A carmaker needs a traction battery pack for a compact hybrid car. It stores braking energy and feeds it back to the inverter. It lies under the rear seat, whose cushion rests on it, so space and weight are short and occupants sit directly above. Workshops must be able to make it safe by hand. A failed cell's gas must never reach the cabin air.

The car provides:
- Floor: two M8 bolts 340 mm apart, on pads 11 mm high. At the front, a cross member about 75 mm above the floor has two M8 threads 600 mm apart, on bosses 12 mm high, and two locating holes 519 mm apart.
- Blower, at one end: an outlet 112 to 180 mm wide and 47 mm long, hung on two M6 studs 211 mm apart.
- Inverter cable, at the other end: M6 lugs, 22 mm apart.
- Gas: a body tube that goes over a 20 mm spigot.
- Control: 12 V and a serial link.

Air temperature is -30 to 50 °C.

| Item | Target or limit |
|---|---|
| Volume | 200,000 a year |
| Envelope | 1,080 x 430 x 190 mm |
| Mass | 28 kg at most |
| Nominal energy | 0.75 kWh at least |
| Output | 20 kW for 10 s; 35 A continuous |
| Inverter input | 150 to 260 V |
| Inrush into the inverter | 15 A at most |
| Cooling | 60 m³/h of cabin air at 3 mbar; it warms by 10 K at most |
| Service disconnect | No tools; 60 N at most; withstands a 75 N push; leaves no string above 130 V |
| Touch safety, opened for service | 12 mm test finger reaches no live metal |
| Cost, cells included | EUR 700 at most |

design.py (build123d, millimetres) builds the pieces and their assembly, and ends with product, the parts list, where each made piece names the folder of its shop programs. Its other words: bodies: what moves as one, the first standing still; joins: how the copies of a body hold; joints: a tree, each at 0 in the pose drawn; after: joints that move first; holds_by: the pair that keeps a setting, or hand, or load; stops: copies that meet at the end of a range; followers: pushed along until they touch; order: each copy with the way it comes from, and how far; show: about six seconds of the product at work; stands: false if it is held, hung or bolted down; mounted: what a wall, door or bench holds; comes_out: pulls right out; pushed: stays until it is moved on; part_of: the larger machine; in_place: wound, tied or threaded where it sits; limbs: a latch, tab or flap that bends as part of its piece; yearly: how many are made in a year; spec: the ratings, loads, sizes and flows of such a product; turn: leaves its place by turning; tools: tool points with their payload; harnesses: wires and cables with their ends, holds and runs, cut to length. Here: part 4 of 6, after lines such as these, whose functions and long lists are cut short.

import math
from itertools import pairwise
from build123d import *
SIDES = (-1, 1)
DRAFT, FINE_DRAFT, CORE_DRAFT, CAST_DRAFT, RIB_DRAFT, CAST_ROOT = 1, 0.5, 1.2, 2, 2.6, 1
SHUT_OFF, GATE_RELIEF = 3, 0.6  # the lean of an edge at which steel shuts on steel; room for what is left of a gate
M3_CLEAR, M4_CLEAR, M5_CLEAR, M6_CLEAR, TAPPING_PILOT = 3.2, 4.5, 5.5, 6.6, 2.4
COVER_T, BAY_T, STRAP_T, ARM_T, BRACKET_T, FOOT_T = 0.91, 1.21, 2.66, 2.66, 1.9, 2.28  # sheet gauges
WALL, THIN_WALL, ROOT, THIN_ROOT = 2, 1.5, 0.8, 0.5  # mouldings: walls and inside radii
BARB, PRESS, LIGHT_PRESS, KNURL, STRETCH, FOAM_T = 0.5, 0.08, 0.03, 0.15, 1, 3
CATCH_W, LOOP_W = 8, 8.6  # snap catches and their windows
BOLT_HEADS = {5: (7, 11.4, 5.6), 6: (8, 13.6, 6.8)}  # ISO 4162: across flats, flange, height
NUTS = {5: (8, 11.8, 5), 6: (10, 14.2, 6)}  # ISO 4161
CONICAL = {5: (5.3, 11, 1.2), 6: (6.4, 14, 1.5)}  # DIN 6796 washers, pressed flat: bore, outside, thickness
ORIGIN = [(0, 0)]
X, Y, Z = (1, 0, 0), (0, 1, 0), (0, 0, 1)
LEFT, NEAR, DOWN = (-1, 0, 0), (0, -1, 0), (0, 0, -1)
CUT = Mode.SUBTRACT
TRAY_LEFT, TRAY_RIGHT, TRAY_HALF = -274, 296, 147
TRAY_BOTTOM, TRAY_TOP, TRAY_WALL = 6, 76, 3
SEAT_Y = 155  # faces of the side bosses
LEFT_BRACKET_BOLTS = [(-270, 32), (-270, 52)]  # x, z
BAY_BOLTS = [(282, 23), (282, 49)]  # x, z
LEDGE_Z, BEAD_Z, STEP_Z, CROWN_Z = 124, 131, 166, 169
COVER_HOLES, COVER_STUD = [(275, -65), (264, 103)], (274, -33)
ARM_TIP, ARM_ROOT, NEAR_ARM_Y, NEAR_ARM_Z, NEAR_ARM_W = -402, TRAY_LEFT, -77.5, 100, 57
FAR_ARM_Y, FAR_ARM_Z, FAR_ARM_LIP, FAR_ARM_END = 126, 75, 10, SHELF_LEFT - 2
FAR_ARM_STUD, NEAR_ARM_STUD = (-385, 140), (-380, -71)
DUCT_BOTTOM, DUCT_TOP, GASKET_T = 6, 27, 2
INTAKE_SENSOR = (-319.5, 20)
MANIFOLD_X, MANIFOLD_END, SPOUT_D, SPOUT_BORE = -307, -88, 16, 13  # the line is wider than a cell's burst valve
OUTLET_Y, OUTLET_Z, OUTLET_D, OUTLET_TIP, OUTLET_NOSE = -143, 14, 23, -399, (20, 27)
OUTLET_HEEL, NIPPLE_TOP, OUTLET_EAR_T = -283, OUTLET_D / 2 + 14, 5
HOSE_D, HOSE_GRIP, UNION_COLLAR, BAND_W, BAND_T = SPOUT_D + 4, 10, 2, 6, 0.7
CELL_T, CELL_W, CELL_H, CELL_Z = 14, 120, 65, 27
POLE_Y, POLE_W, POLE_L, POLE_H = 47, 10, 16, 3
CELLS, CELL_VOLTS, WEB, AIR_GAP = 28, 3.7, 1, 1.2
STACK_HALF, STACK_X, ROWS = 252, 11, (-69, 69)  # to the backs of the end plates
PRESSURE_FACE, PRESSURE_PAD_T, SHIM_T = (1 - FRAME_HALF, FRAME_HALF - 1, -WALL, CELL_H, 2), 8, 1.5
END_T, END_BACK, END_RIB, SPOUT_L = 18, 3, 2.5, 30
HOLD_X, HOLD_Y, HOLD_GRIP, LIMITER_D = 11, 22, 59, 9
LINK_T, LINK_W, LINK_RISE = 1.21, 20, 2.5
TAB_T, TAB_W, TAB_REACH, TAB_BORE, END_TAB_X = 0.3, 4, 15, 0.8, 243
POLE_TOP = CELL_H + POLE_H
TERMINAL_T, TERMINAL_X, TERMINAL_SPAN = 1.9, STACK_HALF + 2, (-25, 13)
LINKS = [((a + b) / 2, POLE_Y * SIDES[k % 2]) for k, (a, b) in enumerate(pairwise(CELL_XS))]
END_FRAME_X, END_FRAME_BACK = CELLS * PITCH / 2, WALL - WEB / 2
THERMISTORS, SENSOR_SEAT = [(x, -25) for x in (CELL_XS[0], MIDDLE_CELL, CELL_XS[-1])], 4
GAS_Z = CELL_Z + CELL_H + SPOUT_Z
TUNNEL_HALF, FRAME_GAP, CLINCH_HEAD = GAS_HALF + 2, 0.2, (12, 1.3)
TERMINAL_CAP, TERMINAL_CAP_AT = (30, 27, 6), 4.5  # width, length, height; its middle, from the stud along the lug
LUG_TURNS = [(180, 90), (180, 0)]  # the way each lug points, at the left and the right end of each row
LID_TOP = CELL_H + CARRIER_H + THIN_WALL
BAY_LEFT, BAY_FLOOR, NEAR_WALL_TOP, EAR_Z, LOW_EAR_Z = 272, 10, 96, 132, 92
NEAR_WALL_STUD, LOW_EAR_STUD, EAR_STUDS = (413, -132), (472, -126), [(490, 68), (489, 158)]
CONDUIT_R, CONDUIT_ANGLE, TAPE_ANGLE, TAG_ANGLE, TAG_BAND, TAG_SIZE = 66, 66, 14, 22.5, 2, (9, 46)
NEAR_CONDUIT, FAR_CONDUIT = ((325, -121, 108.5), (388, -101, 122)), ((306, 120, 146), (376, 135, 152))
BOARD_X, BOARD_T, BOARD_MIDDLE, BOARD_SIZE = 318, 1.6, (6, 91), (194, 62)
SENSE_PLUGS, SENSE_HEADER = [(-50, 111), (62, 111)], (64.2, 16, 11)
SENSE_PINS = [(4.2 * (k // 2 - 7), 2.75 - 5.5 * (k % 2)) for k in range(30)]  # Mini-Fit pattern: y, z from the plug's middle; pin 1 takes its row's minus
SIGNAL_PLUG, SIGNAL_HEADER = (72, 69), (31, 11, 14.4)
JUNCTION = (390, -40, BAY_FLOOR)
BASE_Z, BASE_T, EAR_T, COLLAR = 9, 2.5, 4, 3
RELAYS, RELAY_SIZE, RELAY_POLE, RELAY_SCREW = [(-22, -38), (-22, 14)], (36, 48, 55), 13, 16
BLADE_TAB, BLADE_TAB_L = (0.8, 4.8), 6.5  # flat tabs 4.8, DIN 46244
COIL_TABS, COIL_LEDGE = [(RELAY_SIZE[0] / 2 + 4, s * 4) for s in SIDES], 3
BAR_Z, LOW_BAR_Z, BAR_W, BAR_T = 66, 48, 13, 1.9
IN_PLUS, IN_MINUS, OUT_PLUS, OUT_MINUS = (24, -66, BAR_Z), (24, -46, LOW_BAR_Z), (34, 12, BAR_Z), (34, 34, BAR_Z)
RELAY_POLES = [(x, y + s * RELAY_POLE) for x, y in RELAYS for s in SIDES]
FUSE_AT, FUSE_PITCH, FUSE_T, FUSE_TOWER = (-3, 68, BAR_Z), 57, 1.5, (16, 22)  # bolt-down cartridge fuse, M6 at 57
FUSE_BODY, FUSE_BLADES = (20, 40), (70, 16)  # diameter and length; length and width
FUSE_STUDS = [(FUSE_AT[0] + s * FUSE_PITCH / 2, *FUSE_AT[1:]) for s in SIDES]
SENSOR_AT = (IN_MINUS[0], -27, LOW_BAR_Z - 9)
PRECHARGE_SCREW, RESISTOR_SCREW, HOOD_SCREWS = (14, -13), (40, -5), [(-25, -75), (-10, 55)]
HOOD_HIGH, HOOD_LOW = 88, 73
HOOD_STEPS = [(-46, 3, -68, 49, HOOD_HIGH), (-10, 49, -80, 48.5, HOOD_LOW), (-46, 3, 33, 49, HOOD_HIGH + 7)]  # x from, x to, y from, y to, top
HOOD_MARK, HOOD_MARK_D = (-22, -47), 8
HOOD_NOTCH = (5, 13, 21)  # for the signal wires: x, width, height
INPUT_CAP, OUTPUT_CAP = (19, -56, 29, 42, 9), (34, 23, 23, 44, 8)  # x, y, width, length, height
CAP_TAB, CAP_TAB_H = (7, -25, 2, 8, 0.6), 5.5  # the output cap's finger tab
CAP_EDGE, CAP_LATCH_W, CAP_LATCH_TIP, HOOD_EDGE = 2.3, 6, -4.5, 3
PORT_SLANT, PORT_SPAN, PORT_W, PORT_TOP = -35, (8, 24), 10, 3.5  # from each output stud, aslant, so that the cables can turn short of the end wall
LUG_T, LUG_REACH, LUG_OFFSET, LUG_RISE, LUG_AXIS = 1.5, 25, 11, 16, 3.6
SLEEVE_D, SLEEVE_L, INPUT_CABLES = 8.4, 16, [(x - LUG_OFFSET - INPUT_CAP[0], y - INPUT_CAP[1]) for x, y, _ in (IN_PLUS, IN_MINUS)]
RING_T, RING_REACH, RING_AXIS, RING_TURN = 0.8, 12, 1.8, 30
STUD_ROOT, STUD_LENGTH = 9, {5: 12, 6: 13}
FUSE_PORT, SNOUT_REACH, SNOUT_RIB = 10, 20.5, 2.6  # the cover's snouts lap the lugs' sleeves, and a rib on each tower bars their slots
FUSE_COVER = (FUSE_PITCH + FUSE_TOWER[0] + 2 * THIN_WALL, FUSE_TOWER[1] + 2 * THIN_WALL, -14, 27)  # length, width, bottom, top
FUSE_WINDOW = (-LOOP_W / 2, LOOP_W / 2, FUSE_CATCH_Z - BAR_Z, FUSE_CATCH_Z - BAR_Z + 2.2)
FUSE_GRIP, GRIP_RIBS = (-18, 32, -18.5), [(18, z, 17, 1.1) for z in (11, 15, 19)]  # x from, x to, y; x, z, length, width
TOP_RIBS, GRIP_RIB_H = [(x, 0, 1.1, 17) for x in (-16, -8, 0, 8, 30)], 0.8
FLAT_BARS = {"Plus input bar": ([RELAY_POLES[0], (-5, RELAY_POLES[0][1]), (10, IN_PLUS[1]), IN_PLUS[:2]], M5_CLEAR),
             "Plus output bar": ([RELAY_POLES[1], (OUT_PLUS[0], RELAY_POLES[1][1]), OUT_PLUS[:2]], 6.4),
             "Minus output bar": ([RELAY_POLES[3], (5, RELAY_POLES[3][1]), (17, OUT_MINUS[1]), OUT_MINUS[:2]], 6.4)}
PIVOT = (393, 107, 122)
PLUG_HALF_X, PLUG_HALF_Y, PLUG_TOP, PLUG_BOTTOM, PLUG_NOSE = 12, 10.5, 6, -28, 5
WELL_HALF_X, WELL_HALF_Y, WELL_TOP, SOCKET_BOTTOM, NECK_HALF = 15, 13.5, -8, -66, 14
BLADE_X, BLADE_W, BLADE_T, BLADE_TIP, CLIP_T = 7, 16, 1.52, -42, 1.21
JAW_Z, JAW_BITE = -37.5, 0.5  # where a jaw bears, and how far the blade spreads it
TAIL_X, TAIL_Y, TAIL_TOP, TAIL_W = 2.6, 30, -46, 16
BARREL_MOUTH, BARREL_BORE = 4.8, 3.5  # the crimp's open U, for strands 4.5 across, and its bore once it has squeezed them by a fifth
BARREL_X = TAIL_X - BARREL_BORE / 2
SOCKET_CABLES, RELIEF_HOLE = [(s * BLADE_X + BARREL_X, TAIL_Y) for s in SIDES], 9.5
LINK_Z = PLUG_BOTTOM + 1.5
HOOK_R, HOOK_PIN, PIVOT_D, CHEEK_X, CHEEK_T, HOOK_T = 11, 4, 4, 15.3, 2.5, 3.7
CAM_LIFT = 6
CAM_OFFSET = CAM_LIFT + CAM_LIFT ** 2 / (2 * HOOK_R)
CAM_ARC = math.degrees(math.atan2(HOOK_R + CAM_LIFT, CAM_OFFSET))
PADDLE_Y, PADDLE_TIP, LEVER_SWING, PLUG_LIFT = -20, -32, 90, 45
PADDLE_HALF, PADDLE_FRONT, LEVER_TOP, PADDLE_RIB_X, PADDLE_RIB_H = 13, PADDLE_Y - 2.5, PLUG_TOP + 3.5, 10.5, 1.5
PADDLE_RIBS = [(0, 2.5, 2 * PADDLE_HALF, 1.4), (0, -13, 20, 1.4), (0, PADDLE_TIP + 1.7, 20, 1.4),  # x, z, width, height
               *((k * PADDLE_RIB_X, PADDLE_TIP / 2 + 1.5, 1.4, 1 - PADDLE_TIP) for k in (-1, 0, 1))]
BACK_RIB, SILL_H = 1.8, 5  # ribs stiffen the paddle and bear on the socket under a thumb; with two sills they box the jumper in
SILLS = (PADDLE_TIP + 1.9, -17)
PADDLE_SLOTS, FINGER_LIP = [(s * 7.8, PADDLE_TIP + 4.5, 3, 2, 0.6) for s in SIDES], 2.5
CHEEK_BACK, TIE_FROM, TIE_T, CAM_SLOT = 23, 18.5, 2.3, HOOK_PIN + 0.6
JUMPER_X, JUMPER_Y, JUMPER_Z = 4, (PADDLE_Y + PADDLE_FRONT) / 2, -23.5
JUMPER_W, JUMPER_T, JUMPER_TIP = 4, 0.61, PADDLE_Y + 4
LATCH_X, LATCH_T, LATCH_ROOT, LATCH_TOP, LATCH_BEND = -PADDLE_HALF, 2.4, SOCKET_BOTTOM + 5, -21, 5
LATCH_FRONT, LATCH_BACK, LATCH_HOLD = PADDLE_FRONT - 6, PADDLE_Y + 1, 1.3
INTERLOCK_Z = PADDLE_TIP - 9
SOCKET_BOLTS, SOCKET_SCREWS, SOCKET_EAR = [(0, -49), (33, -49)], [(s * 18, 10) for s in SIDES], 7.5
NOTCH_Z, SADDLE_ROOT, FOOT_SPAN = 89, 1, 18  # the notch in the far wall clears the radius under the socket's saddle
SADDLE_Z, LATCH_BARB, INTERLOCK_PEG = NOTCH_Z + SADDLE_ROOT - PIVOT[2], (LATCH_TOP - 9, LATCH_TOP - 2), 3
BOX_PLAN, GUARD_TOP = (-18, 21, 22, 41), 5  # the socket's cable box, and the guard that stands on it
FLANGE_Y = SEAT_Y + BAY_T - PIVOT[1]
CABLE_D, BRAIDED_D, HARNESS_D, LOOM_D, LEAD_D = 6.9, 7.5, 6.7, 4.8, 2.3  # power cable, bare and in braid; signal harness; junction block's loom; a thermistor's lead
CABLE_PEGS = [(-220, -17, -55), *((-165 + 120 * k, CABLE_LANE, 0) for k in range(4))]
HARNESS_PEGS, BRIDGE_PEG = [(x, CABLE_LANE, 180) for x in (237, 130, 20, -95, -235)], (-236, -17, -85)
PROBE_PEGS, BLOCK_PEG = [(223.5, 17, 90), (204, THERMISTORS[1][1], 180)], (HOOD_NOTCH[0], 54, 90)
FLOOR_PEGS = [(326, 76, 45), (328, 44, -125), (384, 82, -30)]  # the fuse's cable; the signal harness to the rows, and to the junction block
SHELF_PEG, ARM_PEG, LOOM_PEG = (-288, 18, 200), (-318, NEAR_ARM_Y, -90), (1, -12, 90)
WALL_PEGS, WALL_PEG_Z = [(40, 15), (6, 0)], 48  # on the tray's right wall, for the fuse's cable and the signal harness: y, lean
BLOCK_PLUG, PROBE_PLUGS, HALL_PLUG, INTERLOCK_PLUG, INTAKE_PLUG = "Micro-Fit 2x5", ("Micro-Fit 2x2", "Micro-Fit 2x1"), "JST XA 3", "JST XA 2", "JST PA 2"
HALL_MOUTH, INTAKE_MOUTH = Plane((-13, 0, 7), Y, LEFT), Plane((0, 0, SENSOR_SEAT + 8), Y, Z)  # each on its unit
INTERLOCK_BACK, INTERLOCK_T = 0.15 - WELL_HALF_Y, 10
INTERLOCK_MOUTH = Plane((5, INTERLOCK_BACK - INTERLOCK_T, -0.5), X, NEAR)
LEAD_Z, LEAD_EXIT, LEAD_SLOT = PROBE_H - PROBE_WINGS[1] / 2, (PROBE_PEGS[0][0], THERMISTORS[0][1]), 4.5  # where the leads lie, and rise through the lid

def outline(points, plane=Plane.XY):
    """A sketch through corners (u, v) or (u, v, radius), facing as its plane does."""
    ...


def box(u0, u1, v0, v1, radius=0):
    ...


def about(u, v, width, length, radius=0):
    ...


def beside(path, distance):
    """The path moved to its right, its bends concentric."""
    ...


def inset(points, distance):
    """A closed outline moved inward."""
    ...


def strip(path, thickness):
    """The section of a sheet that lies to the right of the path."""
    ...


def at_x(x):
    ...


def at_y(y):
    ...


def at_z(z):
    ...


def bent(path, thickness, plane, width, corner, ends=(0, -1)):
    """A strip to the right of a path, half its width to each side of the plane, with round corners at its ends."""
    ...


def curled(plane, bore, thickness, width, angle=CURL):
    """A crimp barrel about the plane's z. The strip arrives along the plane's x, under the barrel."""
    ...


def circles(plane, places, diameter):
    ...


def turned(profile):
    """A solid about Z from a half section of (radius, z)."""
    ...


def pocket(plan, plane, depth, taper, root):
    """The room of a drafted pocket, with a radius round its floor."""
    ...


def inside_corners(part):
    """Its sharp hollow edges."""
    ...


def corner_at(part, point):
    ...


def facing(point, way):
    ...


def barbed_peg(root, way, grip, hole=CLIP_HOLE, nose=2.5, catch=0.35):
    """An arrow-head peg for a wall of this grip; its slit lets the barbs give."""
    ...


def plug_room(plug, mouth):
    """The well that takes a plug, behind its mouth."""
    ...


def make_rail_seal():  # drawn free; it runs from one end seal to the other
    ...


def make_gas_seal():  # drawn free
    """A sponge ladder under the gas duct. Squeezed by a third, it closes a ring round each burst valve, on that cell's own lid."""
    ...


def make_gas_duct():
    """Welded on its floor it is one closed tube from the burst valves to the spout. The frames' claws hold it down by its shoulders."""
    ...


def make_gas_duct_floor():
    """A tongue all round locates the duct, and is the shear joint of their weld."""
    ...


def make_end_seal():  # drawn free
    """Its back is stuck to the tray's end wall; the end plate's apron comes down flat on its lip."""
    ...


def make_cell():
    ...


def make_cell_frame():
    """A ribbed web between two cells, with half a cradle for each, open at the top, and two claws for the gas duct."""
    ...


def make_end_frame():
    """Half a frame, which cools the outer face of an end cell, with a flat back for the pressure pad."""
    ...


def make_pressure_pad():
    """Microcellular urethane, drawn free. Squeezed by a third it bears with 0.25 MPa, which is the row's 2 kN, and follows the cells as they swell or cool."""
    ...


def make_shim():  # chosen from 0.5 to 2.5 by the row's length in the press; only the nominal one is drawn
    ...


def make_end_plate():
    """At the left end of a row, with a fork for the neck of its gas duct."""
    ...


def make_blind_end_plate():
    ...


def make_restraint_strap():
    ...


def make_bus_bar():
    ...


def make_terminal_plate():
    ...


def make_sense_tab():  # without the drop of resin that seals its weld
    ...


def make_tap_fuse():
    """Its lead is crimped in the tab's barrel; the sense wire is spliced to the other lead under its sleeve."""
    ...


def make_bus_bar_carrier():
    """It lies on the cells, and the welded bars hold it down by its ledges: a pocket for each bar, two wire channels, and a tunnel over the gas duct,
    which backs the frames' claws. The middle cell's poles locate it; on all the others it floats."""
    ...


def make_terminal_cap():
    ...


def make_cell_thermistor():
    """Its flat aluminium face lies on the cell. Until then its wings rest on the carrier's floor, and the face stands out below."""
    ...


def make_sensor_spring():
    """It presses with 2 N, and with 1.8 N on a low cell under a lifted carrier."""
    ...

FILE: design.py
def hood_body(wall=0):
    with BuildPart() as body:
        add([pocket(inset(box(*plan, 5.5), wall), at_z(BASE_Z), top - wall - BASE_Z, DRAFT, HOOD_EDGE - wall) for *plan, top in HOOD_STEPS])
    return body.part


def wire_notch(x, y, width, bottom, top, depth):
    """A notch from below in a wall that stands at y."""
    left, right = x - width / 2, x + width / 2
    return Solid.extrude(outline([(left, bottom), (right, bottom), (right - 0.5, top, 3), (left + 0.5, top, 3)], at_y(y - 4)), (0, depth, 0))


def hood_notch():
    x, width, height = HOOD_NOTCH
    return pocket(about(x, HOOD_STEPS[0][3], width, 8 * WALL), at_z(BASE_Z), height, SHUT_OFF, HOOD_EDGE)


def output_ports(level, depth):
    """The lugs of the inverter's cable leave between hood and cap: the half of each port above or below that level"""
    with BuildPart() as ports:
        for x, y, _ in (OUT_PLUS, OUT_MINUS):
            stud = Plane((x - OUTPUT_CAP[0], y - OUTPUT_CAP[1], level)).rotated((0, 0, PORT_SLANT))
            extrude(outline(box(*PORT_SPAN, -PORT_W / 2, PORT_W / 2), stud), depth, taper=5)
    return ports.solids()


def hood_ports():
    return [Pos(OUTPUT_CAP[:2]) * port for port in output_ports(HOOD_LOW, BAR_Z + 0.5 - HOOD_LOW)]


def make_junction_hood():
    with BuildPart() as hood:
        add(hood_body())
        for x, y in HOOD_SCREWS:
            add(pocket(about(x, y - math.copysign(2, y), 10, 14, 2), at_z(BASE_Z), WALL, DRAFT, THIN_ROOT))
        fillet(inside_corners(hood.part), ROOT)
        add(hood_body(WALL), mode=CUT)
        for x, y, width, length, _ in (INPUT_CAP, OUTPUT_CAP):
            for opening in cap_hatch(x, y, width, length):
                extrude(outline(opening, at_z(HOOD_LOW)), -WALL, mode=CUT)
        extrude(circles(at_z(BASE_Z), HOOD_SCREWS, M3_CLEAR), WALL, mode=CUT)
        extrude(circles(at_z(HOOD_HIGH), [HOOD_MARK], HOOD_MARK_D), -0.3, mode=CUT)
        add([hood_notch(), *hood_ports()], mode=CUT)
    return hood.part


def cap_body(width, length, height, wall=0):
    return pocket(inset(about(0, 0, width, length, 3), wall), Plane.XY, height - wall, DRAFT, CAP_EDGE - wall)


def cap_latch(length):
    """How far the face of a cap's latch stands from its middle."""
    return length / 2 - THIN_WALL - 0.1


def cap_hatch(x, y, width, length):
    """The opening under a cap, and the two notches in which its latches stand, so that it can't slide."""
    return about(x, y, width - 2 * THIN_WALL, length - 4 * THIN_WALL, 1), about(x, y, CAP_LATCH_W + 0.4, length - 2 * THIN_WALL)


def latch_windows(length, height):
    """A latch hangs in each."""
    with BuildPart() as windows:
        extrude([outline(box(-LOOP_W / 2, LOOP_W / 2, s * (cap_latch(length) - WALL), s * length), at_z(height)) for s in SIDES], -height, taper=DRAFT)
    return windows.solids()


def make_cap(width, length, height, cables=(), grip=WALL):
    """A terminal cap. In a notch at each end a latch hangs from its top, and snaps under a wall of this grip."""
    face = cap_latch(length)
    back, barb = face - WALL, face + 0.1 + BARB
    latch = [(back - 1, height), (face - 0.2, height, 1), (face, -grip), (barb, -grip), (barb, -grip - BARB), (face - 0.4, CAP_LATCH_TIP),
             (face - 1, CAP_LATCH_TIP), (face - 1.4, height - THIN_WALL, THIN_ROOT), (back - 1, height - THIN_WALL)]
    with BuildPart() as cap:
        add(cap_body(width, length, height))
        if cables:
            extrude(circles(at_z(height - 1), cables, SLEEVE_D + 3.4), 5, taper=DRAFT)
            fillet(inside_corners(cap.part), THIN_ROOT)
            extrude(circles(at_z(height + 4), cables, SLEEVE_D + 0.7), -4 - THIN_WALL, taper=DRAFT, mode=CUT)
        add(cap_body(width, length, height, THIN_WALL), mode=CUT)
        add(latch_windows(length, height), mode=CUT)
        for s in SIDES:
            extrude(outline([(s * y, *rest) for y, *rest in latch], Plane.YZ), CAP_LATCH_W / 2, both=True)
    return cap.part


def input_slots():
    """The cap goes onto its two cables from the side"""
    height = INPUT_CAP[4] + 4
    with BuildPart() as slots:
        extrude([outline(about(x - 6, y, 12, CABLE_D + 0.7), at_z(height)) for x, y in INPUT_CABLES], -height, taper=FINE_DRAFT)
    return slots.solids()


def make_input_cap():
    with BuildPart() as cap:
        add(make_cap(*INPUT_CAP[2:], INPUT_CABLES))
        add(input_slots(), mode=CUT)
    return cap.part


def make_output_cap():
    with BuildPart() as cap:
        add(make_cap(*OUTPUT_CAP[2:]))
        extrude(outline(about(*CAP_TAB)), CAP_TAB_H, taper=DRAFT)
        add(output_ports(0, PORT_TOP), mode=CUT)
    return cap.part


def fuse_cover_body(wall=0):
    (length, width, bottom, top), (left, right, front) = FUSE_COVER, FUSE_GRIP
    first, *corners = about(0, 0, length, width, 3.5)
    grip = [(left, -width / 2, 1.5), (left, front, 3.5), (right, front, 3.5), (right, -width / 2, 1.5)]
    return pocket(inset([first, *grip, *corners], wall), at_z(bottom), top - wall - bottom, FINE_DRAFT, CAP_EDGE - wall)


def fuse_cover_notches():
    return [wire_notch(s * FUSE_PITCH / 2, FUSE_TOWER[1] / 2, FUSE_PORT, FUSE_COVER[2], FUSE_PORT, SNOUT_REACH) for s in SIDES]


def snout_mouth():
    return Plane((0, SNOUT_REACH, FUSE_COVER[2]), z_dir=Y).rotated((SHUT_OFF, 0, 0))


def make_fuse_cover():
    length, _, bottom, top = FUSE_COVER
    with BuildPart() as cover:
        add(fuse_cover_body())
        for ribs, face in ((TOP_RIBS, at_z(top)), (GRIP_RIBS, at_y(FUSE_GRIP[2]))):
            extrude([outline(about(*rib, THIN_ROOT), face) for rib in ribs], GRIP_RIB_H, both=True)
        fillet(inside_corners(cover.part), THIN_ROOT)
        for s in SIDES:
            snout = about(s * FUSE_PITCH / 2, SNOUT_REACH / 2 + WALL, FUSE_PORT + 2 * THIN_WALL, SNOUT_REACH)
            extrude(outline(snout, at_z(bottom)), FUSE_PORT + THIN_WALL - bottom, taper=DRAFT)
        split(bisect_by=snout_mouth(), keep=Keep.BOTTOM)
        add([fuse_cover_body(THIN_WALL), *fuse_cover_notches()], mode=CUT)
        extrude(outline(box(*FUSE_WINDOW), Plane.YZ), length, both=True, mode=CUT)
    return cover.part


def track(way):
    """The outline of a flat bar along a centre line, ending half a width past its two holes."""
    past = [Vector(a[:2]) + (Vector(a[:2]) - Vector(b[:2])).normalized() * BAR_W / 2 for a, b in (way[:2], way[:-3:-1])]
    middle = [(past[0].X, past[0].Y), *((*p, BAR_W / 2 + 2) for p in way[1:-1]), (past[1].X, past[1].Y)]
    return [(*p, 2)[:3] for p in strip(beside(middle, -BAR_W / 2), BAR_W)]


def make_flat_bar(name):
    way, hole = FLAT_BARS[name]
    with BuildPart() as bar:
        extrude(outline(track(way)), BAR_T)
        extrude(circles(Plane.XY, way[:1], M5_CLEAR), BAR_T, mode=CUT)
        extrude(circles(Plane.XY, way[-1:], hole), BAR_T, mode=CUT)
    return bar.part


def make_plus_input_bar():
    return make_flat_bar("Plus input bar")


def make_plus_output_bar():
    return make_flat_bar("Plus output bar")


def make_minus_output_bar():
    return make_flat_bar("Minus output bar")


def make_minus_input_bar():  # it runs low, through the current sensor
    (x0, y), x1, riser = RELAY_POLES[2], IN_MINUS[0], 5
    half, end = BAR_W / 2, IN_MINUS[1] - BAR_W / 2
    with BuildPart() as bar:
        add(bent([(riser + 8, LOW_BAR_Z), (riser, LOW_BAR_Z, 2 * BAR_T), (riser, BAR_Z, BAR_T), (x0 - half, BAR_Z)], BAR_T, at_y(y), BAR_W, 2, [-1]))
        elbow = [(riser + 8, y + half), (x1 + half, y + half, BAR_W + 2), (x1 + half, end, 2),
                 (x1 - half, end, 2), (x1 - half, y - half, 2), (riser + 8, y - half)]
        extrude(outline(elbow, at_z(LOW_BAR_Z)), BAR_T)
        extrude(circles(at_z(LOW_BAR_Z), [(x0, y), IN_MINUS], M5_CLEAR), 30, mode=CUT)
    return bar.part


def make_main_relay():
    width, length, height = RELAY_SIZE
    poles, top = [(0, s * RELAY_POLE) for s in SIDES], BAR_Z - BASE_Z
    with BuildPart() as relay:
        extrude(outline(about(0, 0, width, length, 4)), height)
        extrude(circles(at_z(height), poles, 11), top - height)
        extrude(outline(about(0, 0, width - 6, 2), at_z(height)), 9)  # barrier between the poles
        extrude(outline(about(width / 2, 0, 14, 18, 1)), COIL_LEDGE)
        extrude([outline(about(*tab, *BLADE_TAB), at_z(COIL_LEDGE)) for tab in COIL_TABS], BLADE_TAB_L)
        extrude(circles(at_z(top), poles, 5), -10, mode=CUT)
        extrude(circles(Plane.XY, [(0, s * RELAY_SCREW) for s in SIDES], 4), 8, mode=CUT)
    return relay.part


def make_tabbed_unit(width, length, height, tabs):
    """A small bought unit with a screw lug at the origin and blade terminals on top"""
    with BuildPart() as unit:
        extrude(outline(box(-width / 2, width / 2, 5, 5 + length, 1)), height)
        extrude(outline(box(-4, 4, -4, 6, 1)), WALL)
        extrude([pegged(Pos(0, 0, height), *tab) * outline(about(0, 0, *BLADE_TAB)) for tab in tabs], BLADE_TAB_L)
        extrude(circles(Plane.XY, ORIGIN, M3_CLEAR), WALL, mode=CUT)
    return unit.part


def make_current_sensor():
    middle = LOW_BAR_Z + BAR_T / 2 - SENSOR_AT[2]
    with BuildPart() as sensor:
        extrude(outline(box(-13, 13, 0, 20, 3), Plane.XZ), 6, both=True)
        add(barbed_peg((0, 0, 0), DOWN, BASE_T))
        extrude(outline(about(0, middle, BAR_W + 1, BAR_T + 1), Plane.XZ), 6, both=True, mode=CUT)
        add(plug_room(HALL_PLUG, HALL_MOUTH), mode=CUT)
    return sensor.part


def make_fuse():  # a sand-filled ceramic cartridge with bolted blades
    diameter, length = FUSE_BODY
    with BuildPart() as fuse:
        extrude(outline(about(0, 0, *FUSE_BLADES, 3)), FUSE_T)
        extrude(circles(Plane.YZ, [(0, FUSE_T / 2)], diameter), length / 2, both=True)
        extrude(circles(Plane.XY, [(s * FUSE_PITCH / 2, 0) for s in SIDES], M6_CLEAR), FUSE_T, mode=CUT)
    return fuse.part


def make_lug(hole, upright=False):  # crimp lug for 12 mm2
    half = hole / 2 + 3
    with BuildPart() as lug:
        palm = [(-half, half, half - 0.5), (half, half, 2), (LUG_OFFSET, 2.5), (LUG_OFFSET + 2, 2.5)]
        extrude(outline([*palm, *((p[0], -p[1], *p[2:]) for p in palm[::-1])]), LUG_T)
        if upright:
            extrude(circles(Plane.XY, [(LUG_OFFSET, 0)], 7), LUG_RISE)
        else:
            extrude(circles(at_x(LUG_OFFSET), [(0, LUG_AXIS)], 7), LUG_REACH - LUG_OFFSET)
        extrude(circles(Plane.XY, ORIGIN, hole), LUG_T, mode=CUT)
    return lug.part


def make_ring_terminal():  # M5, for 1.25 mm2
    with BuildPart() as ring:
        extrude(circles(Plane.XY, ORIGIN, 9.5), RING_T)
        extrude(outline(box(0, RING_REACH - 1, -1.6, 1.6)), RING_T)
        extrude(circles(at_x(RING_REACH), [(0, RING_AXIS)], 3.4), -5)
        extrude(circles(Plane.XY, ORIGIN, 5.3), RING_T, mode=CUT)
    return ring.part


# ---- Service plug

def socket_room(wall):
    """The hollow under the well, the neck and the cable box"""
    well, neck = about(0, 0, 2 * WELL_HALF_X, 2 * WELL_HALF_Y, 3), box(-NECK_HALF, NECK_HALF, 5, TAIL_Y)
    with BuildPart() as room:
        for plan, top in ((well, PLUG_BOTTOM), (neck, PLUG_BOTTOM), (inset(box(*BOX_PLAN, 3.5), 0.3), WELL_TOP)):
            extrude(outline(inset(plan, wall), at_z(SOCKET_BOTTOM)), top - wall - SOCKET_BOTTOM, taper=FINE_DRAFT)
    return room.part


def socket_ears():
    (left, y), (right, _) = SOCKET_SCREWS
    return about(0, y, right - left + SOCKET_EAR, SOCKET_EAR, 3.5)


def socket_step():
    """The parting runs aslant down the cable box's sides, whose draft changes there"""
    return Plane((0, TAIL_Y, SADDLE_Z), z_dir=Y).rotated((-SHUT_OFF, 0, 0))


def flange_relief():
    """The flange's draft; it is bolted on its two sleeves"""
    wedge = [(FLANGE_Y, SADDLE_Z - SADDLE_ROOT), (FLANGE_Y + 0.4, SOCKET_BOTTOM), (FLANGE_Y - 1, SOCKET_BOTTOM)]
    return Solid.extrude(outline(wedge, at_x(-30)), (74, 0, 0))


def interlock_holes():
    return [Solid.make_cylinder(INTERLOCK_PEG / 2, WALL + 0.3, Plane((s * JUMPER_X, -WELL_HALF_Y, INTERLOCK_Z), z_dir=Y)) for s in SIDES]


def make_plug_socket():
    bottom, saddle, ceiling = at_z(SOCKET_BOTTOM), SADDLE_Z + 3, PLUG_BOTTOM - WALL
    with BuildPart() as chambers:  # a partition between the poles, and ribs that hold the clips
        add(socket_room(WALL))
        extrude(outline(box(-1.2, 1.2, -WELL_HALF_Y, BOX_PLAN[3]), at_z(WELL_TOP)), SOCKET_BOTTOM - WELL_TOP, taper=FINE_DRAFT, mode=CUT)
        ribs = [*(about(x, s * 5, 5.6, 1.7) for x in (-2 * BLADE_X, 0, 2 * BLADE_X) for s in SIDES), *(about(s * BLADE_X, -11, 1.7, 5.4) for s in SIDES)]
        extrude([outline(rib, at_z(ceiling)) for rib in ribs], SOCKET_BOTTOM - ceiling, taper=FINE_DRAFT, mode=CUT)
    with BuildPart() as socket:
        extrude(outline(about(0, 0, 2 * WELL_HALF_X, 2 * WELL_HALF_Y, 3), bottom), WELL_TOP - SOCKET_BOTTOM, taper=FINE_DRAFT)
        for end in (WELL_TOP, SOCKET_BOTTOM):
            extrude(outline(box(*BOX_PLAN, 3), at_z(SADDLE_Z)), end - SADDLE_Z, taper=FINE_DRAFT)
        with BuildPart():
            extrude(outline(box(*BOX_PLAN, 3), at_z(SADDLE_Z)), SOCKET_BOTTOM - SADDLE_Z, taper=-FINE_DRAFT)
            split(bisect_by=socket_step(), keep=Keep.BOTTOM)
        extrude(outline(box(-NECK_HALF, NECK_HALF, 10, BOX_PLAN[2] + WALL), bottom), PLUG_BOTTOM - SOCKET_BOTTOM, taper=FINE_DRAFT)
        fillet([edge for edge in inside_corners(socket.part) if edge.center().Y < BOX_PLAN[2] + WALL], ROOT)
        # Saddle over the far wall, bolting flange and harness hook
        knee = [(BOX_PLAN[3] - 4, saddle), (BOX_PLAN[3] - 4, SADDLE_Z), (FLANGE_Y, SADDLE_Z, SADDLE_ROOT), (FLANGE_Y, SADDLE_Z - WALL),
                (FLANGE_Y + 1, SADDLE_Z - WALL), (FLANGE_Y + 1, saddle)]
        extrude(outline(knee, at_x(-29)), 49)
        fillet([edge for edge in inside_corners(socket.part) if edge.center().Y > TAIL_Y], SADDLE_ROOT)
        flange = [(-29, saddle), (-29, -40, 3), (-10, -59, 4), (43, -59, 4), (43, -38, 4), (20, saddle)]
        hook = [(-12.6, saddle, 1), (-13, -10, 2), (-24.8, -10, 2), (-25, -17), (-22, -17), (-22, -14, 1), (-17, -14, 1),
                (-17.4, saddle, 3), (-26, saddle, 2), (-27, saddle + 5), (-28.8, saddle + 5)]
        extrude(outline(flange + hook, at_y(FLANGE_Y)), -EAR_T)
        add(flange_relief(), mode=CUT)
        guard = [(BOX_PLAN[0] + 0.6, TAIL_Y - 4), (BOX_PLAN[0] + 0.6, BOX_PLAN[3] - 0.6, 3), (BLADE_X, BOX_PLAN[3] - 0.6)]
        extrude(outline(strip(guard, THIN_WALL), at_z(WELL_TOP)), GUARD_TOP - WELL_TOP, taper=FINE_DRAFT)
        fillet(corner_at(socket.part, (0, TAIL_Y, WELL_TOP)), ROOT)
        extrude(outline(socket_ears(), bottom), 8, taper=DRAFT)
        extrude(circles(at_y(FLANGE_Y), SOCKET_BOLTS, LIMITER_D - PRESS), -EAR_T, mode=CUT)
        extrude(circles(Plane.YZ, [(0, -HOOK_R)], HOOK_PIN), CHEEK_X + CHEEK_T, both=True)
        # The latch stands up from a shelf, and its barb catches the lever's edge
        extrude(outline(box(LATCH_X - LATCH_T, -4, LATCH_FRONT, -13), bottom), LATCH_ROOT - SOCKET_BOTTOM)
        extrude(outline(box(LATCH_X - LATCH_T, LATCH_X, LATCH_FRONT, LATCH_BACK), at_z(LATCH_ROOT)), LATCH_TOP - LATCH_ROOT, taper=FINE_DRAFT)
        fillet(corner_at(socket.part, (LATCH_X, PADDLE_FRONT, LATCH_ROOT)), THIN_ROOT)
        barb = [(LATCH_X - 1, -0.4), (LATCH_X + LATCH_HOLD, -0.4), (LATCH_X + LATCH_HOLD, -1), (LATCH_X - 0.5, -4.2), (LATCH_X - 1, -4.2)]
        extrude(outline([(x, PADDLE_FRONT + y) for x, y in barb], at_z(LATCH_BARB[0])), LATCH_BARB[1] - LATCH_BARB[0])
        # Well, blade slots and cable holes
        add(chambers.part, mode=CUT)
        fillet([edge for edge in inside_corners(socket.part) if chambers.part.is_inside(edge @ 0.5, 0.01)], THIN_ROOT)
        with BuildPart(mode=CUT):  # the roof stays flat under the strain reliefs' barbs
            extrude(circles(at_z(WELL_TOP), SOCKET_CABLES, RELIEF_HOLE + WALL), -2 * WALL)
            add(chambers.part, mode=Mode.INTERSECT)
        add(pocket(about(0, 0, 2 * PLUG_HALF_X + 0.4, 2 * PLUG_HALF_Y + 0.4, 2), at_z(WELL_TOP), PLUG_BOTTOM - WELL_TOP, FINE_DRAFT, ROOT), mode=CUT)
        extrude([outline(about(s * BLADE_X, 0, 3, BLADE_W + 1), at_z(PLUG_BOTTOM)) for s in SIDES], -WALL - ROOT, mode=CUT)
        extrude(circles(at_z(WELL_TOP), SOCKET_CABLES, RELIEF_HOLE), -WALL, mode=CUT)
        extrude(circles(bottom, SOCKET_SCREWS, TAPPING_PILOT), 8, mode=CUT)
        add(interlock_holes(), mode=CUT)
    return socket.part


def make_socket_floor():
    with BuildPart() as floor:
        extrude(outline(box(-WELL_HALF_X, WELL_HALF_X, -WELL_HALF_Y, TAIL_Y, 3)), -WALL)
        extrude(outline(box(*BOX_PLAN, 3)), -WALL)
        extrude(outline(socket_ears()), -WALL)
        for rib in ((FOOT_SPAN, WALL), (WALL, FOOT_SPAN)):  # a foot, which meets the bay's floor when the plug is pushed home hard
            extrude(outline(about(0, 0, *rib), at_z(-WALL)), BAY_FLOOR + 0.5 + WALL - PIVOT[2] - SOCKET_BOTTOM, taper=FINE_DRAFT)
        fillet([edge for edge in inside_corners(floor.part) if edge.center().Z < 0.01 - WALL], WALL / 2)
        extrude([outline(about(s * BLADE_X, BLADE_W / 2 + 1.2, 4, WALL, THIN_ROOT)) for s in SIDES], 3, taper=DRAFT)  # a stop behind each clip
        extrude(circles(Plane.XY, SOCKET_SCREWS, M3_CLEAR), -WALL, mode=CUT)
    return floor.part


def make_strain_relief():  # a split bush, which closes on the cable as it snaps into the socket's roof
    bore, neck = CABLE_D / 2, RELIEF_HOLE / 2
    with BuildPart() as bush:
        add(turned([(bore, THIN_WALL), (neck + 1, THIN_WALL, THIN_ROOT), (neck + 1, 0), (neck, 0), (neck, -WALL), (neck + 0.35, -WALL),
                    (neck + 0.35, -WALL - 0.3), (neck - 0.4, -WALL - 3), (bore, -WALL - 3)]))
        extrude(outline(about(0, neck, 1, RELIEF_HOLE)), 3 * WALL, both=True, mode=CUT)
    return bush.part


def clip_and_tail():  # drawn as the blade spreads it: each jaw presses with 15 N
    grip, bottom = BLADE_T / 2, SOCKET_BOTTOM + CLIP_T
    jaw = [(TAIL_X, PLUG_BOTTOM - WALL - 0.1), (grip, JAW_Z + 1.5, 3), (grip, JAW_Z - 1.5, 3), (TAIL_X, -44, 3), (TAIL_X, bottom, 1.3)]
    with BuildPart() as clip:
        add(bent([*((-p[0], *p[1:]) for p in jaw), *jaw[::-1]], CLIP_T, Plane.XZ, BLADE_W, 1.5))
        extrude(outline(box(BLADE_W / 2, TAIL_Y, TAIL_TOP - TAIL_W, TAIL_TOP), at_x(TAIL_X)), CLIP_T)
    return clip.part


def make_contact_clip():  # its flag barrel is drawn as crimped on the cable's 12 mm2
    with BuildPart() as clip:
        add(clip_and_tail())
        add(curled(Plane((BARREL_X, TAIL_Y, TAIL_TOP - TAIL_W / 2), (0, 1, 0), (0, 0, 1)), BARREL_BORE, CLIP_T, TAIL_W))
    return clip.part


def make_plug_link():  # the clips' flared jaws lead its blades in
    inner = BLADE_X - BLADE_T / 2
    with BuildPart() as link:
        add(bent([(inner, BLADE_TIP), (inner, LINK_Z, BLADE_T), (-inner, LINK_Z, BLADE_T), (-inner, BLADE_TIP)], BLADE_T, Plane.XZ, BLADE_W, 2))
    return link.part


def make_plug_body():
    with BuildPart() as plug:
        extrude(outline(about(0, 0, 2 * PLUG_HALF_X, 2 * PLUG_HALF_Y, 2), at_z(PLUG_TOP)), PLUG_BOTTOM - PLUG_TOP, taper=FINE_DRAFT)
        extrude(outline([(-PLUG_HALF_Y, -40), (20, -40), (20, PLUG_TOP), (-PLUG_HALF_Y, PLUG_TOP, PLUG_NOSE)], Plane.YZ), 20, both=True, mode=Mode.INTERSECT)
        chamfer(plug.edges().group_by(Axis.Z)[0], 1)
        extrude(circles(Plane.YZ, ORIGIN, 2 * PIVOT_D), CHEEK_X - 0.5, both=True)  # two bosses keep the lever on its pin
        for s in SIDES:  # cored from the top
            extrude(outline(about(s * 5.2, 0.5, 8.4, 15, 1), at_z(PLUG_TOP)), PLUG_BOTTOM + 4.5 - PLUG_TOP, taper=FINE_DRAFT, mode=CUT)
        extrude(circles(Plane.YZ, ORIGIN, PIVOT_D - LIGHT_PRESS), 20, both=True, mode=CUT)
        add(make_plug_link(), mode=CUT)
    return plug.part


def make_interlock_jumper():  # two short knife blades, which swing into their contacts edge first
    inner, back = JUMPER_X - JUMPER_T / 2, JUMPER_Y + JUMPER_T / 2
    with BuildPart() as jumper:
        add(bent([(-inner, JUMPER_TIP), (-inner, back, JUMPER_T), (inner, back, JUMPER_T), (inner, JUMPER_TIP)], JUMPER_T, at_z(JUMPER_Z), JUMPER_W, 1.2))
    return jumper.part


def lever_gap():
    """The room between the lever's cheeks, which widens toward the back."""
    plan = [(CHEEK_X - 0.4, PADDLE_FRONT - 2), (CHEEK_X, CHEEK_BACK + 1)]
    return Solid.extrude(outline([*plan, *((-x, y) for x, y in plan[::-1])], at_z(-50)), (0, 0, 100))


def cam_slots():
    """The ways of the socket's two pins, as far as the ties."""
    with BuildPart() as slots:
        with BuildSketch(Plane.YZ):
            with BuildLine(mode=Mode.PRIVATE):
                arc = CenterArc((0, CAM_OFFSET), HOOK_R + CAM_OFFSET, -91, CAM_ARC + 2)
            SlotArc(arc, CAM_SLOT)
        extrude(amount=CHEEK_X + HOOK_T, both=True)
        extrude(outline(about(TIE_FROM, 0, HOOK_PIN, CAM_SLOT + 0.6), Plane.YZ), CHEEK_X + HOOK_T, both=True)
        split(bisect_by=at_y(TIE_FROM))
    return slots.part


def cam_mouths():
    """The pins come in under the ties"""
    with BuildPart() as mouths:
        extrude(outline(about(0, 0, 2 * (CHEEK_X + CHEEK_T + 0.3), CAM_SLOT + 0.6, ROOT), at_y(TIE_FROM)), TIE_FROM - CHEEK_BACK - 1, taper=-DRAFT)
    return mouths.part

def make_plug_lever():
    """Eccentric slots in its cheeks run on the socket's pins and draw the blades out of their clips. A tie across each slot's mouth holds the hook's tip."""
    outer, top, bottom = CHEEK_X + CHEEK_T, LEVER_TOP, -19.5
    cheek = outline([(PADDLE_FRONT, top, 2), (0, top, 8), (CHEEK_BACK - 0.5, 6.5, 3), (CHEEK_BACK, -3.5, 3), (17.5, -14, 12), (8, bottom, 10),
                     (-9, bottom, 8), (PADDLE_FRONT, -5, 2)], Plane.YZ)
    hook = [(CHEEK_BACK, 0), (CHEEK_BACK, bottom), (0, bottom), (0, -HOOK_R), (9, -9), (HOOK_R + CAM_LIFT, 0)]
    with BuildPart() as lever:
        extrude(cheek, outer, both=True)
        for plan, reach in ((hook, CHEEK_X + HOOK_T), (box(TIE_FROM, CHEEK_BACK, -9, top), outer + 0.3 + TIE_T)):
            extrude(cheek & outline(plan, Plane.YZ), reach, both=True)
        add([lever_gap(), cam_slots(), cam_mouths()], mode=CUT)
        extrude(outline(box(-PADDLE_HALF, PADDLE_HALF, PADDLE_TIP, 0, 1.5), at_y(PADDLE_Y)), PADDLE_Y - PADDLE_FRONT)
        # The bridge has a lip for the finger; its back stops on the plug's top, its rib on the plug's front
        lip = PADDLE_FRONT - FINGER_LIP
        bridge = [(PADDLE_FRONT, -4), (PADDLE_FRONT, top - WALL, ROOT), (lip, top - WALL + 0.1), (lip, top - 0.2),
                  (JUMPER_Y, top - 0.1), (-PLUG_TOP, top - 0.3), (-PLUG_TOP, top - WALL), (PADDLE_Y, top - WALL - 0.1, ROOT),
                  (PADDLE_Y, -1.9, ROOT), (0.08 - PLUG_HALF_Y, -2), (0.08 - PLUG_HALF_Y, -3.9)]
        extrude(outline(bridge, Plane.YZ), CHEEK_X, both=True)
        extrude([outline(about(*rib), at_y(PADDLE_FRONT)) for rib in PADDLE_RIBS], PADDLE_RIB_H)
        for x, start in ((-PADDLE_RIB_X, SILLS[0]), (0, SILLS[1]), (PADDLE_RIB_X, SILLS[0])):
            extrude(outline(box(x - BACK_RIB / 2, x + BACK_RIB / 2, start - BACK_RIB / 2, -3), at_y(PADDLE_Y)), PADDLE_Y + WELL_HALF_Y, taper=DRAFT)
        extrude([outline(about(0, z, 2 * PADDLE_RIB_X, BACK_RIB), at_y(PADDLE_Y)) for z in SILLS], -SILL_H, taper=DRAFT)
        behind = ShapeList(inside_corners(lever.part)).filter_by_position(Axis.Y, PADDLE_FRONT + THIN_ROOT, 0).filter_by_position(Axis.Z, PADDLE_TIP, top - WALL)
        fillet([edge for edge in behind if abs(edge.center().X) < PADDLE_HALF - 1], THIN_ROOT)
        fillet([edge for edge in behind if PADDLE_HALF + 1 < abs(edge.center().X) < CHEEK_X], ROOT)
        extrude([outline(about(*slot), at_y(PADDLE_FRONT)) for slot in PADDLE_SLOTS], -SILL_H, mode=CUT)
        extrude(circles(Plane.YZ, ORIGIN, PIVOT_D + 0.2), outer, both=True, mode=CUT)
        add(make_interlock_jumper(), mode=CUT)
    return lever.part


def make_interlock_socket():
    """Its head, with a sprung fork behind each of two funnels, reaches up into the box on the paddle's back"""
    back, front, blade = INTERLOCK_BACK, PADDLE_Y + 0.4, JUMPER_Z - INTERLOCK_Z
    head = [(back, 0), (back, blade + 4.5), (front, blade + 4.5), (front, blade - 2), (back - 1.4, blade - 5), (back - 1.4, 0)]
    funnel = [(JUMPER_T / 2, JUMPER_TIP + 0.8), (JUMPER_T / 2, front + 1.2), (JUMPER_T / 2 + 0.9, front)]
    with BuildPart() as socket:
        extrude(outline(box(-12, 12, -5, 7.5, 1), at_y(back)), INTERLOCK_T)
        extrude(outline(head, Plane.YZ), 2 * JUMPER_X, both=True)
        add(plug_room(INTERLOCK_PLUG, INTERLOCK_MOUTH), mode=CUT)
        add([barbed_peg((s * JUMPER_X, back, 0), Y, WALL + 0.1, INTERLOCK_PEG) for s in SIDES])
        for s in SIDES:
            extrude(outline([(s * JUMPER_X + e * x, y) for e in SIDES for x, y in funnel[::e]], at_z(blade)), 6, both=True, mode=CUT)
    return socket.part


# ---- Standard parts

def make_flange_head(flats, flange, height):
    with BuildPart() as head:
        with BuildSketch():
            RegularPolygon(flats / 2, 6, major_radius=False)
        extrude(amount=height)
        add(turned([(0, 0), (flats, 0), (flats, height - flats * 0.28), (flats / 2 - 0.1, height), (0, height)]), mode=Mode.INTERSECT)
        add(turned([(0, 0), (flange / 2, 0), (flange / 2, 1), (flats / 2 - 0.3, 2), (0, 2)]))
    return head.part


def make_flange_bolt(d, length):
    with BuildPart() as bolt:
        add(make_flange_head(*BOLT_HEADS[d]))
        add(turned([(0, 0), (d / 2, 0), (d / 2, 0.6 - length), (d / 2 - 0.6, -length), (0, -length)]))
    return bolt.part


def make_flange_nut(d):
    with BuildPart() as nut:
        add(make_flange_head(*NUTS[d]))
        extrude(circles(Plane.XY, ORIGIN, d), NUTS[d][2], mode=CUT)
    return nut.part


def make_pan_screw(d, length, head, height, point=0.5):
    with BuildPart() as screw:
        add(turned([(0, height), (head / 2, height, height * 0.55), (head / 2, 0),
                    (d / 2, 0), (d / 2, point - length), (d / 2 - point / 2, -length), (0, -length)]))
        for width, across in ((d, 0.8), (0.8, d)):
            extrude(outline(about(0, 0, width, across), at_z(height)), -height * 0.6, mode=CUT)
    return screw.part


def make_stud(d, length, head, depth):
    """Its head lies below z = 0."""
    with BuildPart() as stud:
        add(turned([(0, -depth), (head / 2, -depth), (head / 2, 0), (d / 2, 0), (d / 2, length - 0.6), (d / 2 - 0.6, length), (0, length)]))
    return stud.part


def make_bush(bore, outer, length):
    with BuildPart() as bush:
        add(turned(box(bore / 2, outer / 2, 0, length)))
    return bush.part


def make_clinch_stud():
    with BuildPart() as stud:
        add(make_stud(5, 10, *CLINCH_HEAD))
        extrude(circles(Plane.XY, ORIGIN, 5 + KNURL), TERMINAL_T - 0.1)  # its ribs bite into the plate
    return stud.part


def make_collar_stud(d):
    return make_stud(d, STUD_LENGTH[d], d + 5, COLLAR + STUD_ROOT)


# ---- Places

HALF_TURN = Rot(0, 0, 180)
STACKS = [Pos(STACK_X, y, CELL_Z) for y in ROWS]
STACK_ENDS = [stack * turn * Pos(STACK_HALF, 0, 0) for stack in STACKS for turn in (HALF_TURN, Rot())]
TERMINALS = [stack * Pos(e * TERMINAL_X, POLE_Y, POLE_TOP) for stack in STACKS for e in SIDES]  # pack plus, mid-string, pack minus, mid-string
END_FRAMES = [end * Pos(END_FRAME_X - STACK_HALF, 0, 0) for end in STACK_ENDS]
PAD_MIDDLE = (END_FRAME_X + END_FRAME_BACK - STACK_HALF - SHIM_T) / 2  # from the end plate's back
BLOCK, PLUG = Pos(JUNCTION), Pos(PIVOT)
PLUS_LUG, MIDDLE_LUG, MINUS_LUG, SERVICE_LUG = (t * Pos(0, 0, TERMINAL_T) * Rot(0, 0, a) for t, a in zip(TERMINALS, sum(LUG_TURNS, ())))
UPRIGHT_LUGS = [PLUS_LUG, MINUS_LUG, SERVICE_LUG]
TERMINAL_CAPS = [lug * Pos(TERMINAL_CAP_AT, 0, LID_TOP - POLE_TOP - TERMINAL_T) for lug in (MIDDLE_LUG, *UPRIGHT_LUGS)]
INPUT_LUGS = [BLOCK * Pos(post) * Pos(0, 0, BAR_T) * HALF_TURN for post in (IN_PLUS, IN_MINUS)]
RINGS = [BLOCK * Pos(*pole, BAR_Z + BAR_T) * Rot(0, 0, RING_TURN) for pole in RELAY_POLES[:2]]
FUSE_LUGS = [BLOCK * Pos(post) * Pos(0, 0, FUSE_T) * Rot(0, 0, 90) for post in FUSE_STUDS]
ALONG_BARREL, UP_BARREL = facing((LUG_OFFSET + 2.1, 0, LUG_AXIS), X), Pos(LUG_OFFSET, 0, 2)
# Bolted laps: where the conical washer lies
TERMINAL_LAPS = [lug * Pos(0, 0, LUG_T) for lug in (MIDDLE_LUG, *UPRIGHT_LUGS, *INPUT_LUGS)]
RELAY_LAPS = [BLOCK * Pos(*pole, BAR_Z + BAR_T + RING_T * (k < len(RINGS))) for k, pole in enumerate(RELAY_POLES)]
OUTPUT_LAPS = [BLOCK * Pos(post) * Pos(0, 0, BAR_T) for post in (OUT_PLUS, OUT_MINUS)]
FUSE_LAPS = [lug * Pos(0, 0, LUG_T) for lug in FUSE_LUGS]
TAPS = [(-END_TAB_X, POLE_Y, TERMINAL_T), *((x, y, LINK_RISE + LINK_T) for x, y in LINKS), (END_TAB_X, POLE_Y, TERMINAL_T)]
TABS = [stack * Pos(x, y, POLE_TOP + z) * Rot(0, 0, 180 * (y < 0)) for stack in STACKS for x, y, z in TAPS]
TURNED_TAPS = (CELLS - 1, CELLS)  # the last fuse of each channel points back, away from the carrier's end
TAP_FUSES = [Pos(x, y - math.copysign(TAB_REACH, y), POLE_TOP + z + TAB_T + TAB_BORE / 2) * Rot(0, 0, 180 * (k in TURNED_TAPS)) for k, (x, y, z) in enumerate(TAPS)]
ARM_STUDS = [(*FAR_ARM_STUD, FAR_ARM_Z - BRACKET_T), (*NEAR_ARM_STUD, NEAR_ARM_Z - ARM_T)]
SHEET_STUDS = [(*COVER_STUD, LEDGE_Z), (*NEAR_WALL_STUD, NEAR_WALL_TOP - BAY_T), (*LOW_EAR_STUD, LOW_EAR_Z - BAY_T), *((*p, EAR_Z - BAY_T) for p in EAR_STUDS)]
SIDE_BOLTS = [(-SEAT_Y - BRACKET_T, LEFT_BRACKET_BOLTS), (-SEAT_Y - BRACKET_T - BAY_T, BAY_BOLTS), (SEAT_Y + BAY_T, BAY_BOLTS)]
BOARD = Plane((BOARD_X, *BOARD_MIDDLE), Y, X).location
PRECHARGE_AT, RESISTOR_AT = BLOCK * Pos(*PRECHARGE_SCREW, BASE_Z), BLOCK * Pos(*RESISTOR_SCREW, BASE_Z) * HALF_TURN
PROBES = [STACKS[k % 2] * Pos(x, y, CELL_H) * Rot(0, 0, 180 * (x > LEAD_EXIT[0])) for k, (x, y) in enumerate(THERMISTORS)]  # their leads leave along x
INTAKE_PROBE = Pos(*INTAKE_SENSOR, DUCT_TOP - WALL - THIN_WALL)
SENSE_MOUTHS = [Plane((BOARD_X - SENSE_HEADER[2], *plug), NEAR, LEFT).location for plug in SENSE_PLUGS]
SIGNAL_MOUTH = Plane((BOARD_X + BOARD_T + SIGNAL_HEADER[2], *SIGNAL_PLUG), Y, X).location
UNION = Plane((MANIFOLD_X, MANIFOLD_END, GAS_Z), Z, NEAR).location
HOSE_CLAMPS = [*(end * Plane((SPOUT_L - HOSE_GRIP / 2, 0, GAS_Z - CELL_Z), Z, X).location for end in STACK_ENDS[::2]),
               *(UNION * Pos(0, 0, along) for along in (-HOSE_GRIP / 2, UNION_COLLAR + HOSE_GRIP / 2)),
               Pos(MANIFOLD_X, OUTLET_Y, OUTLET_Z + NIPPLE_TOP - BAND_W) * HALF_TURN]


def cell_turn(row, k):
    """Neighbours lie opposite ways. The near row's plus and the far row's minus are at the left end."""
    return Rot(0, 0, 180 * (k + row))


def cell_taps(row, k):
    """The taps on a cell's plus and on its minus."""
    plus = (cell_turn(row, k) * Pos(0, POLE_Y)).position.Y
    return (k, k + 1) if plus * TAPS[k][1] > 0 else (k + 1, k)


def tap_level(row, k):
    """Tap k, counted from the left, stands this many cells above its row's minus: the near row's loom is reversed."""
    return k if row else CELLS - k


def tap_pin(row, k):
    return SENSE_PINS[tap_level(row, k)]


def over_washer(d):
    return Pos(0, 0, CONICAL[d][2])


def arch(ends):
    """The place of a conduit that arches up between two points."""
    a, b = map(Vector, ends)
    along = (b - a).normalized()
    up = (Vector(Z) - along * along.Z).normalized()
    half = math.radians(CONDUIT_ANGLE / 2)
    return Plane((a + b) / 2 - up * CONDUIT_R * math.cos(half), up * math.cos(half) - along * math.sin(half), up.cross(along)).location


def pegged(face, x, y, turn):
    return face * Pos(x, y) * Rot(0, 0, turn)


def on_right_wall(y, lean):
    """The seat of a clip on the tray's drafted wall; the wires run down through it."""
    return pegged(Pos(TRAY_RIGHT, 0, TRAY_TOP) * Rot(0, 90 + DRAFT, 0), TRAY_TOP - WALL_PEG_Z, y, lean)


CONDUITS = [arch(NEAR_CONDUIT), arch(FAR_CONDUIT)]
LIDS, LID_FACES = ["Carrier lid-1", "Far carrier lid-1"], [stack * Pos(0, 0, LID_TOP) for stack in STACKS]
DECK, FLOOR = BLOCK * Pos(0, 0, BASE_Z), Pos(0, 0, BAY_FLOOR)
PROBE_CONNECTORS, BLOCK_CONNECTOR = [pegged(face, *peg) for face, peg in zip(LID_FACES, PROBE_PEGS)], pegged(DECK, *BLOCK_PEG)
CLIP_SEATS = {  # what each clip stands on, and where
    "Cable clip": [(LIDS[0], pegged(LID_FACES[0], *peg)) for peg in CABLE_PEGS],
    "Bridge clip": [(LIDS[1], pegged(LID_FACES[1], *BRIDGE_PEG))],
    "Wall clip": [("Tray-1", on_right_wall(*WALL_PEGS[0]))],
    "Floor clip": [("Bay floor-1", pegged(FLOOR, *FLOOR_PEGS[0]))],
    "Harness clip": [*((LIDS[1], pegged(LID_FACES[1], *peg)) for peg in HARNESS_PEGS), *(("Bay floor-1", pegged(FLOOR, *peg)) for peg in FLOOR_PEGS[1:])],
    "Tray clip": [("Tray-1", on_right_wall(*WALL_PEGS[1])), ("Tray-1", pegged(Pos(0, 0, TRAY_TOP), *SHELF_PEG)),
                  ("Near arm-1", pegged(Pos(0, 0, TRAY_TOP), *ARM_PEG) * Rot(180, 0, 0))],
    "Loom clip": [("Junction base-1", pegged(DECK, *LOOM_PEG))],
}

if __name__ == "__main__":
    cell, frame, end_plate, strap, bus_bar = make_cell(), make_cell_frame(), make_end_plate(), make_restraint_strap(), make_bus_bar()
    terminal, tab, carrier, terminal_cap = make_terminal_plate(), make_sense_tab(), make_bus_bar_carrier(), make_terminal_cap()
    gas_duct, gas_duct_floor, cell_thermistor, sensor_spring = make_gas_duct(), make_gas_duct_floor(), make_cell_thermistor(), make_sensor_spring()
    rail_seal, end_seal, gas_seal, tap_fuse = make_rail_seal(), make_end_seal(), make_gas_seal(), make_tap_fuse()
    end_frame, pressure_pad, shim, blind_end_plate = make_end_frame(), make_pressure_pad(), make_shim(), make_blind_end_plate()
    bolt, long_bolt, small_bolt = make_flange_bolt(6, 12), make_flange_bolt(6, 70), make_flange_bolt(5, 12)
    nuts, collar_studs = {d: make_flange_nut(d) for d in NUTS}, {d: make_collar_stud(d) for d in NUTS}
    weld_stud, arm_stud, clinch_stud, weld_nut = make_stud(6, 16, 12, 1.5), make_stud(6, 20, 12, 1.5), make_clinch_stud(), make_flange_nut(6)
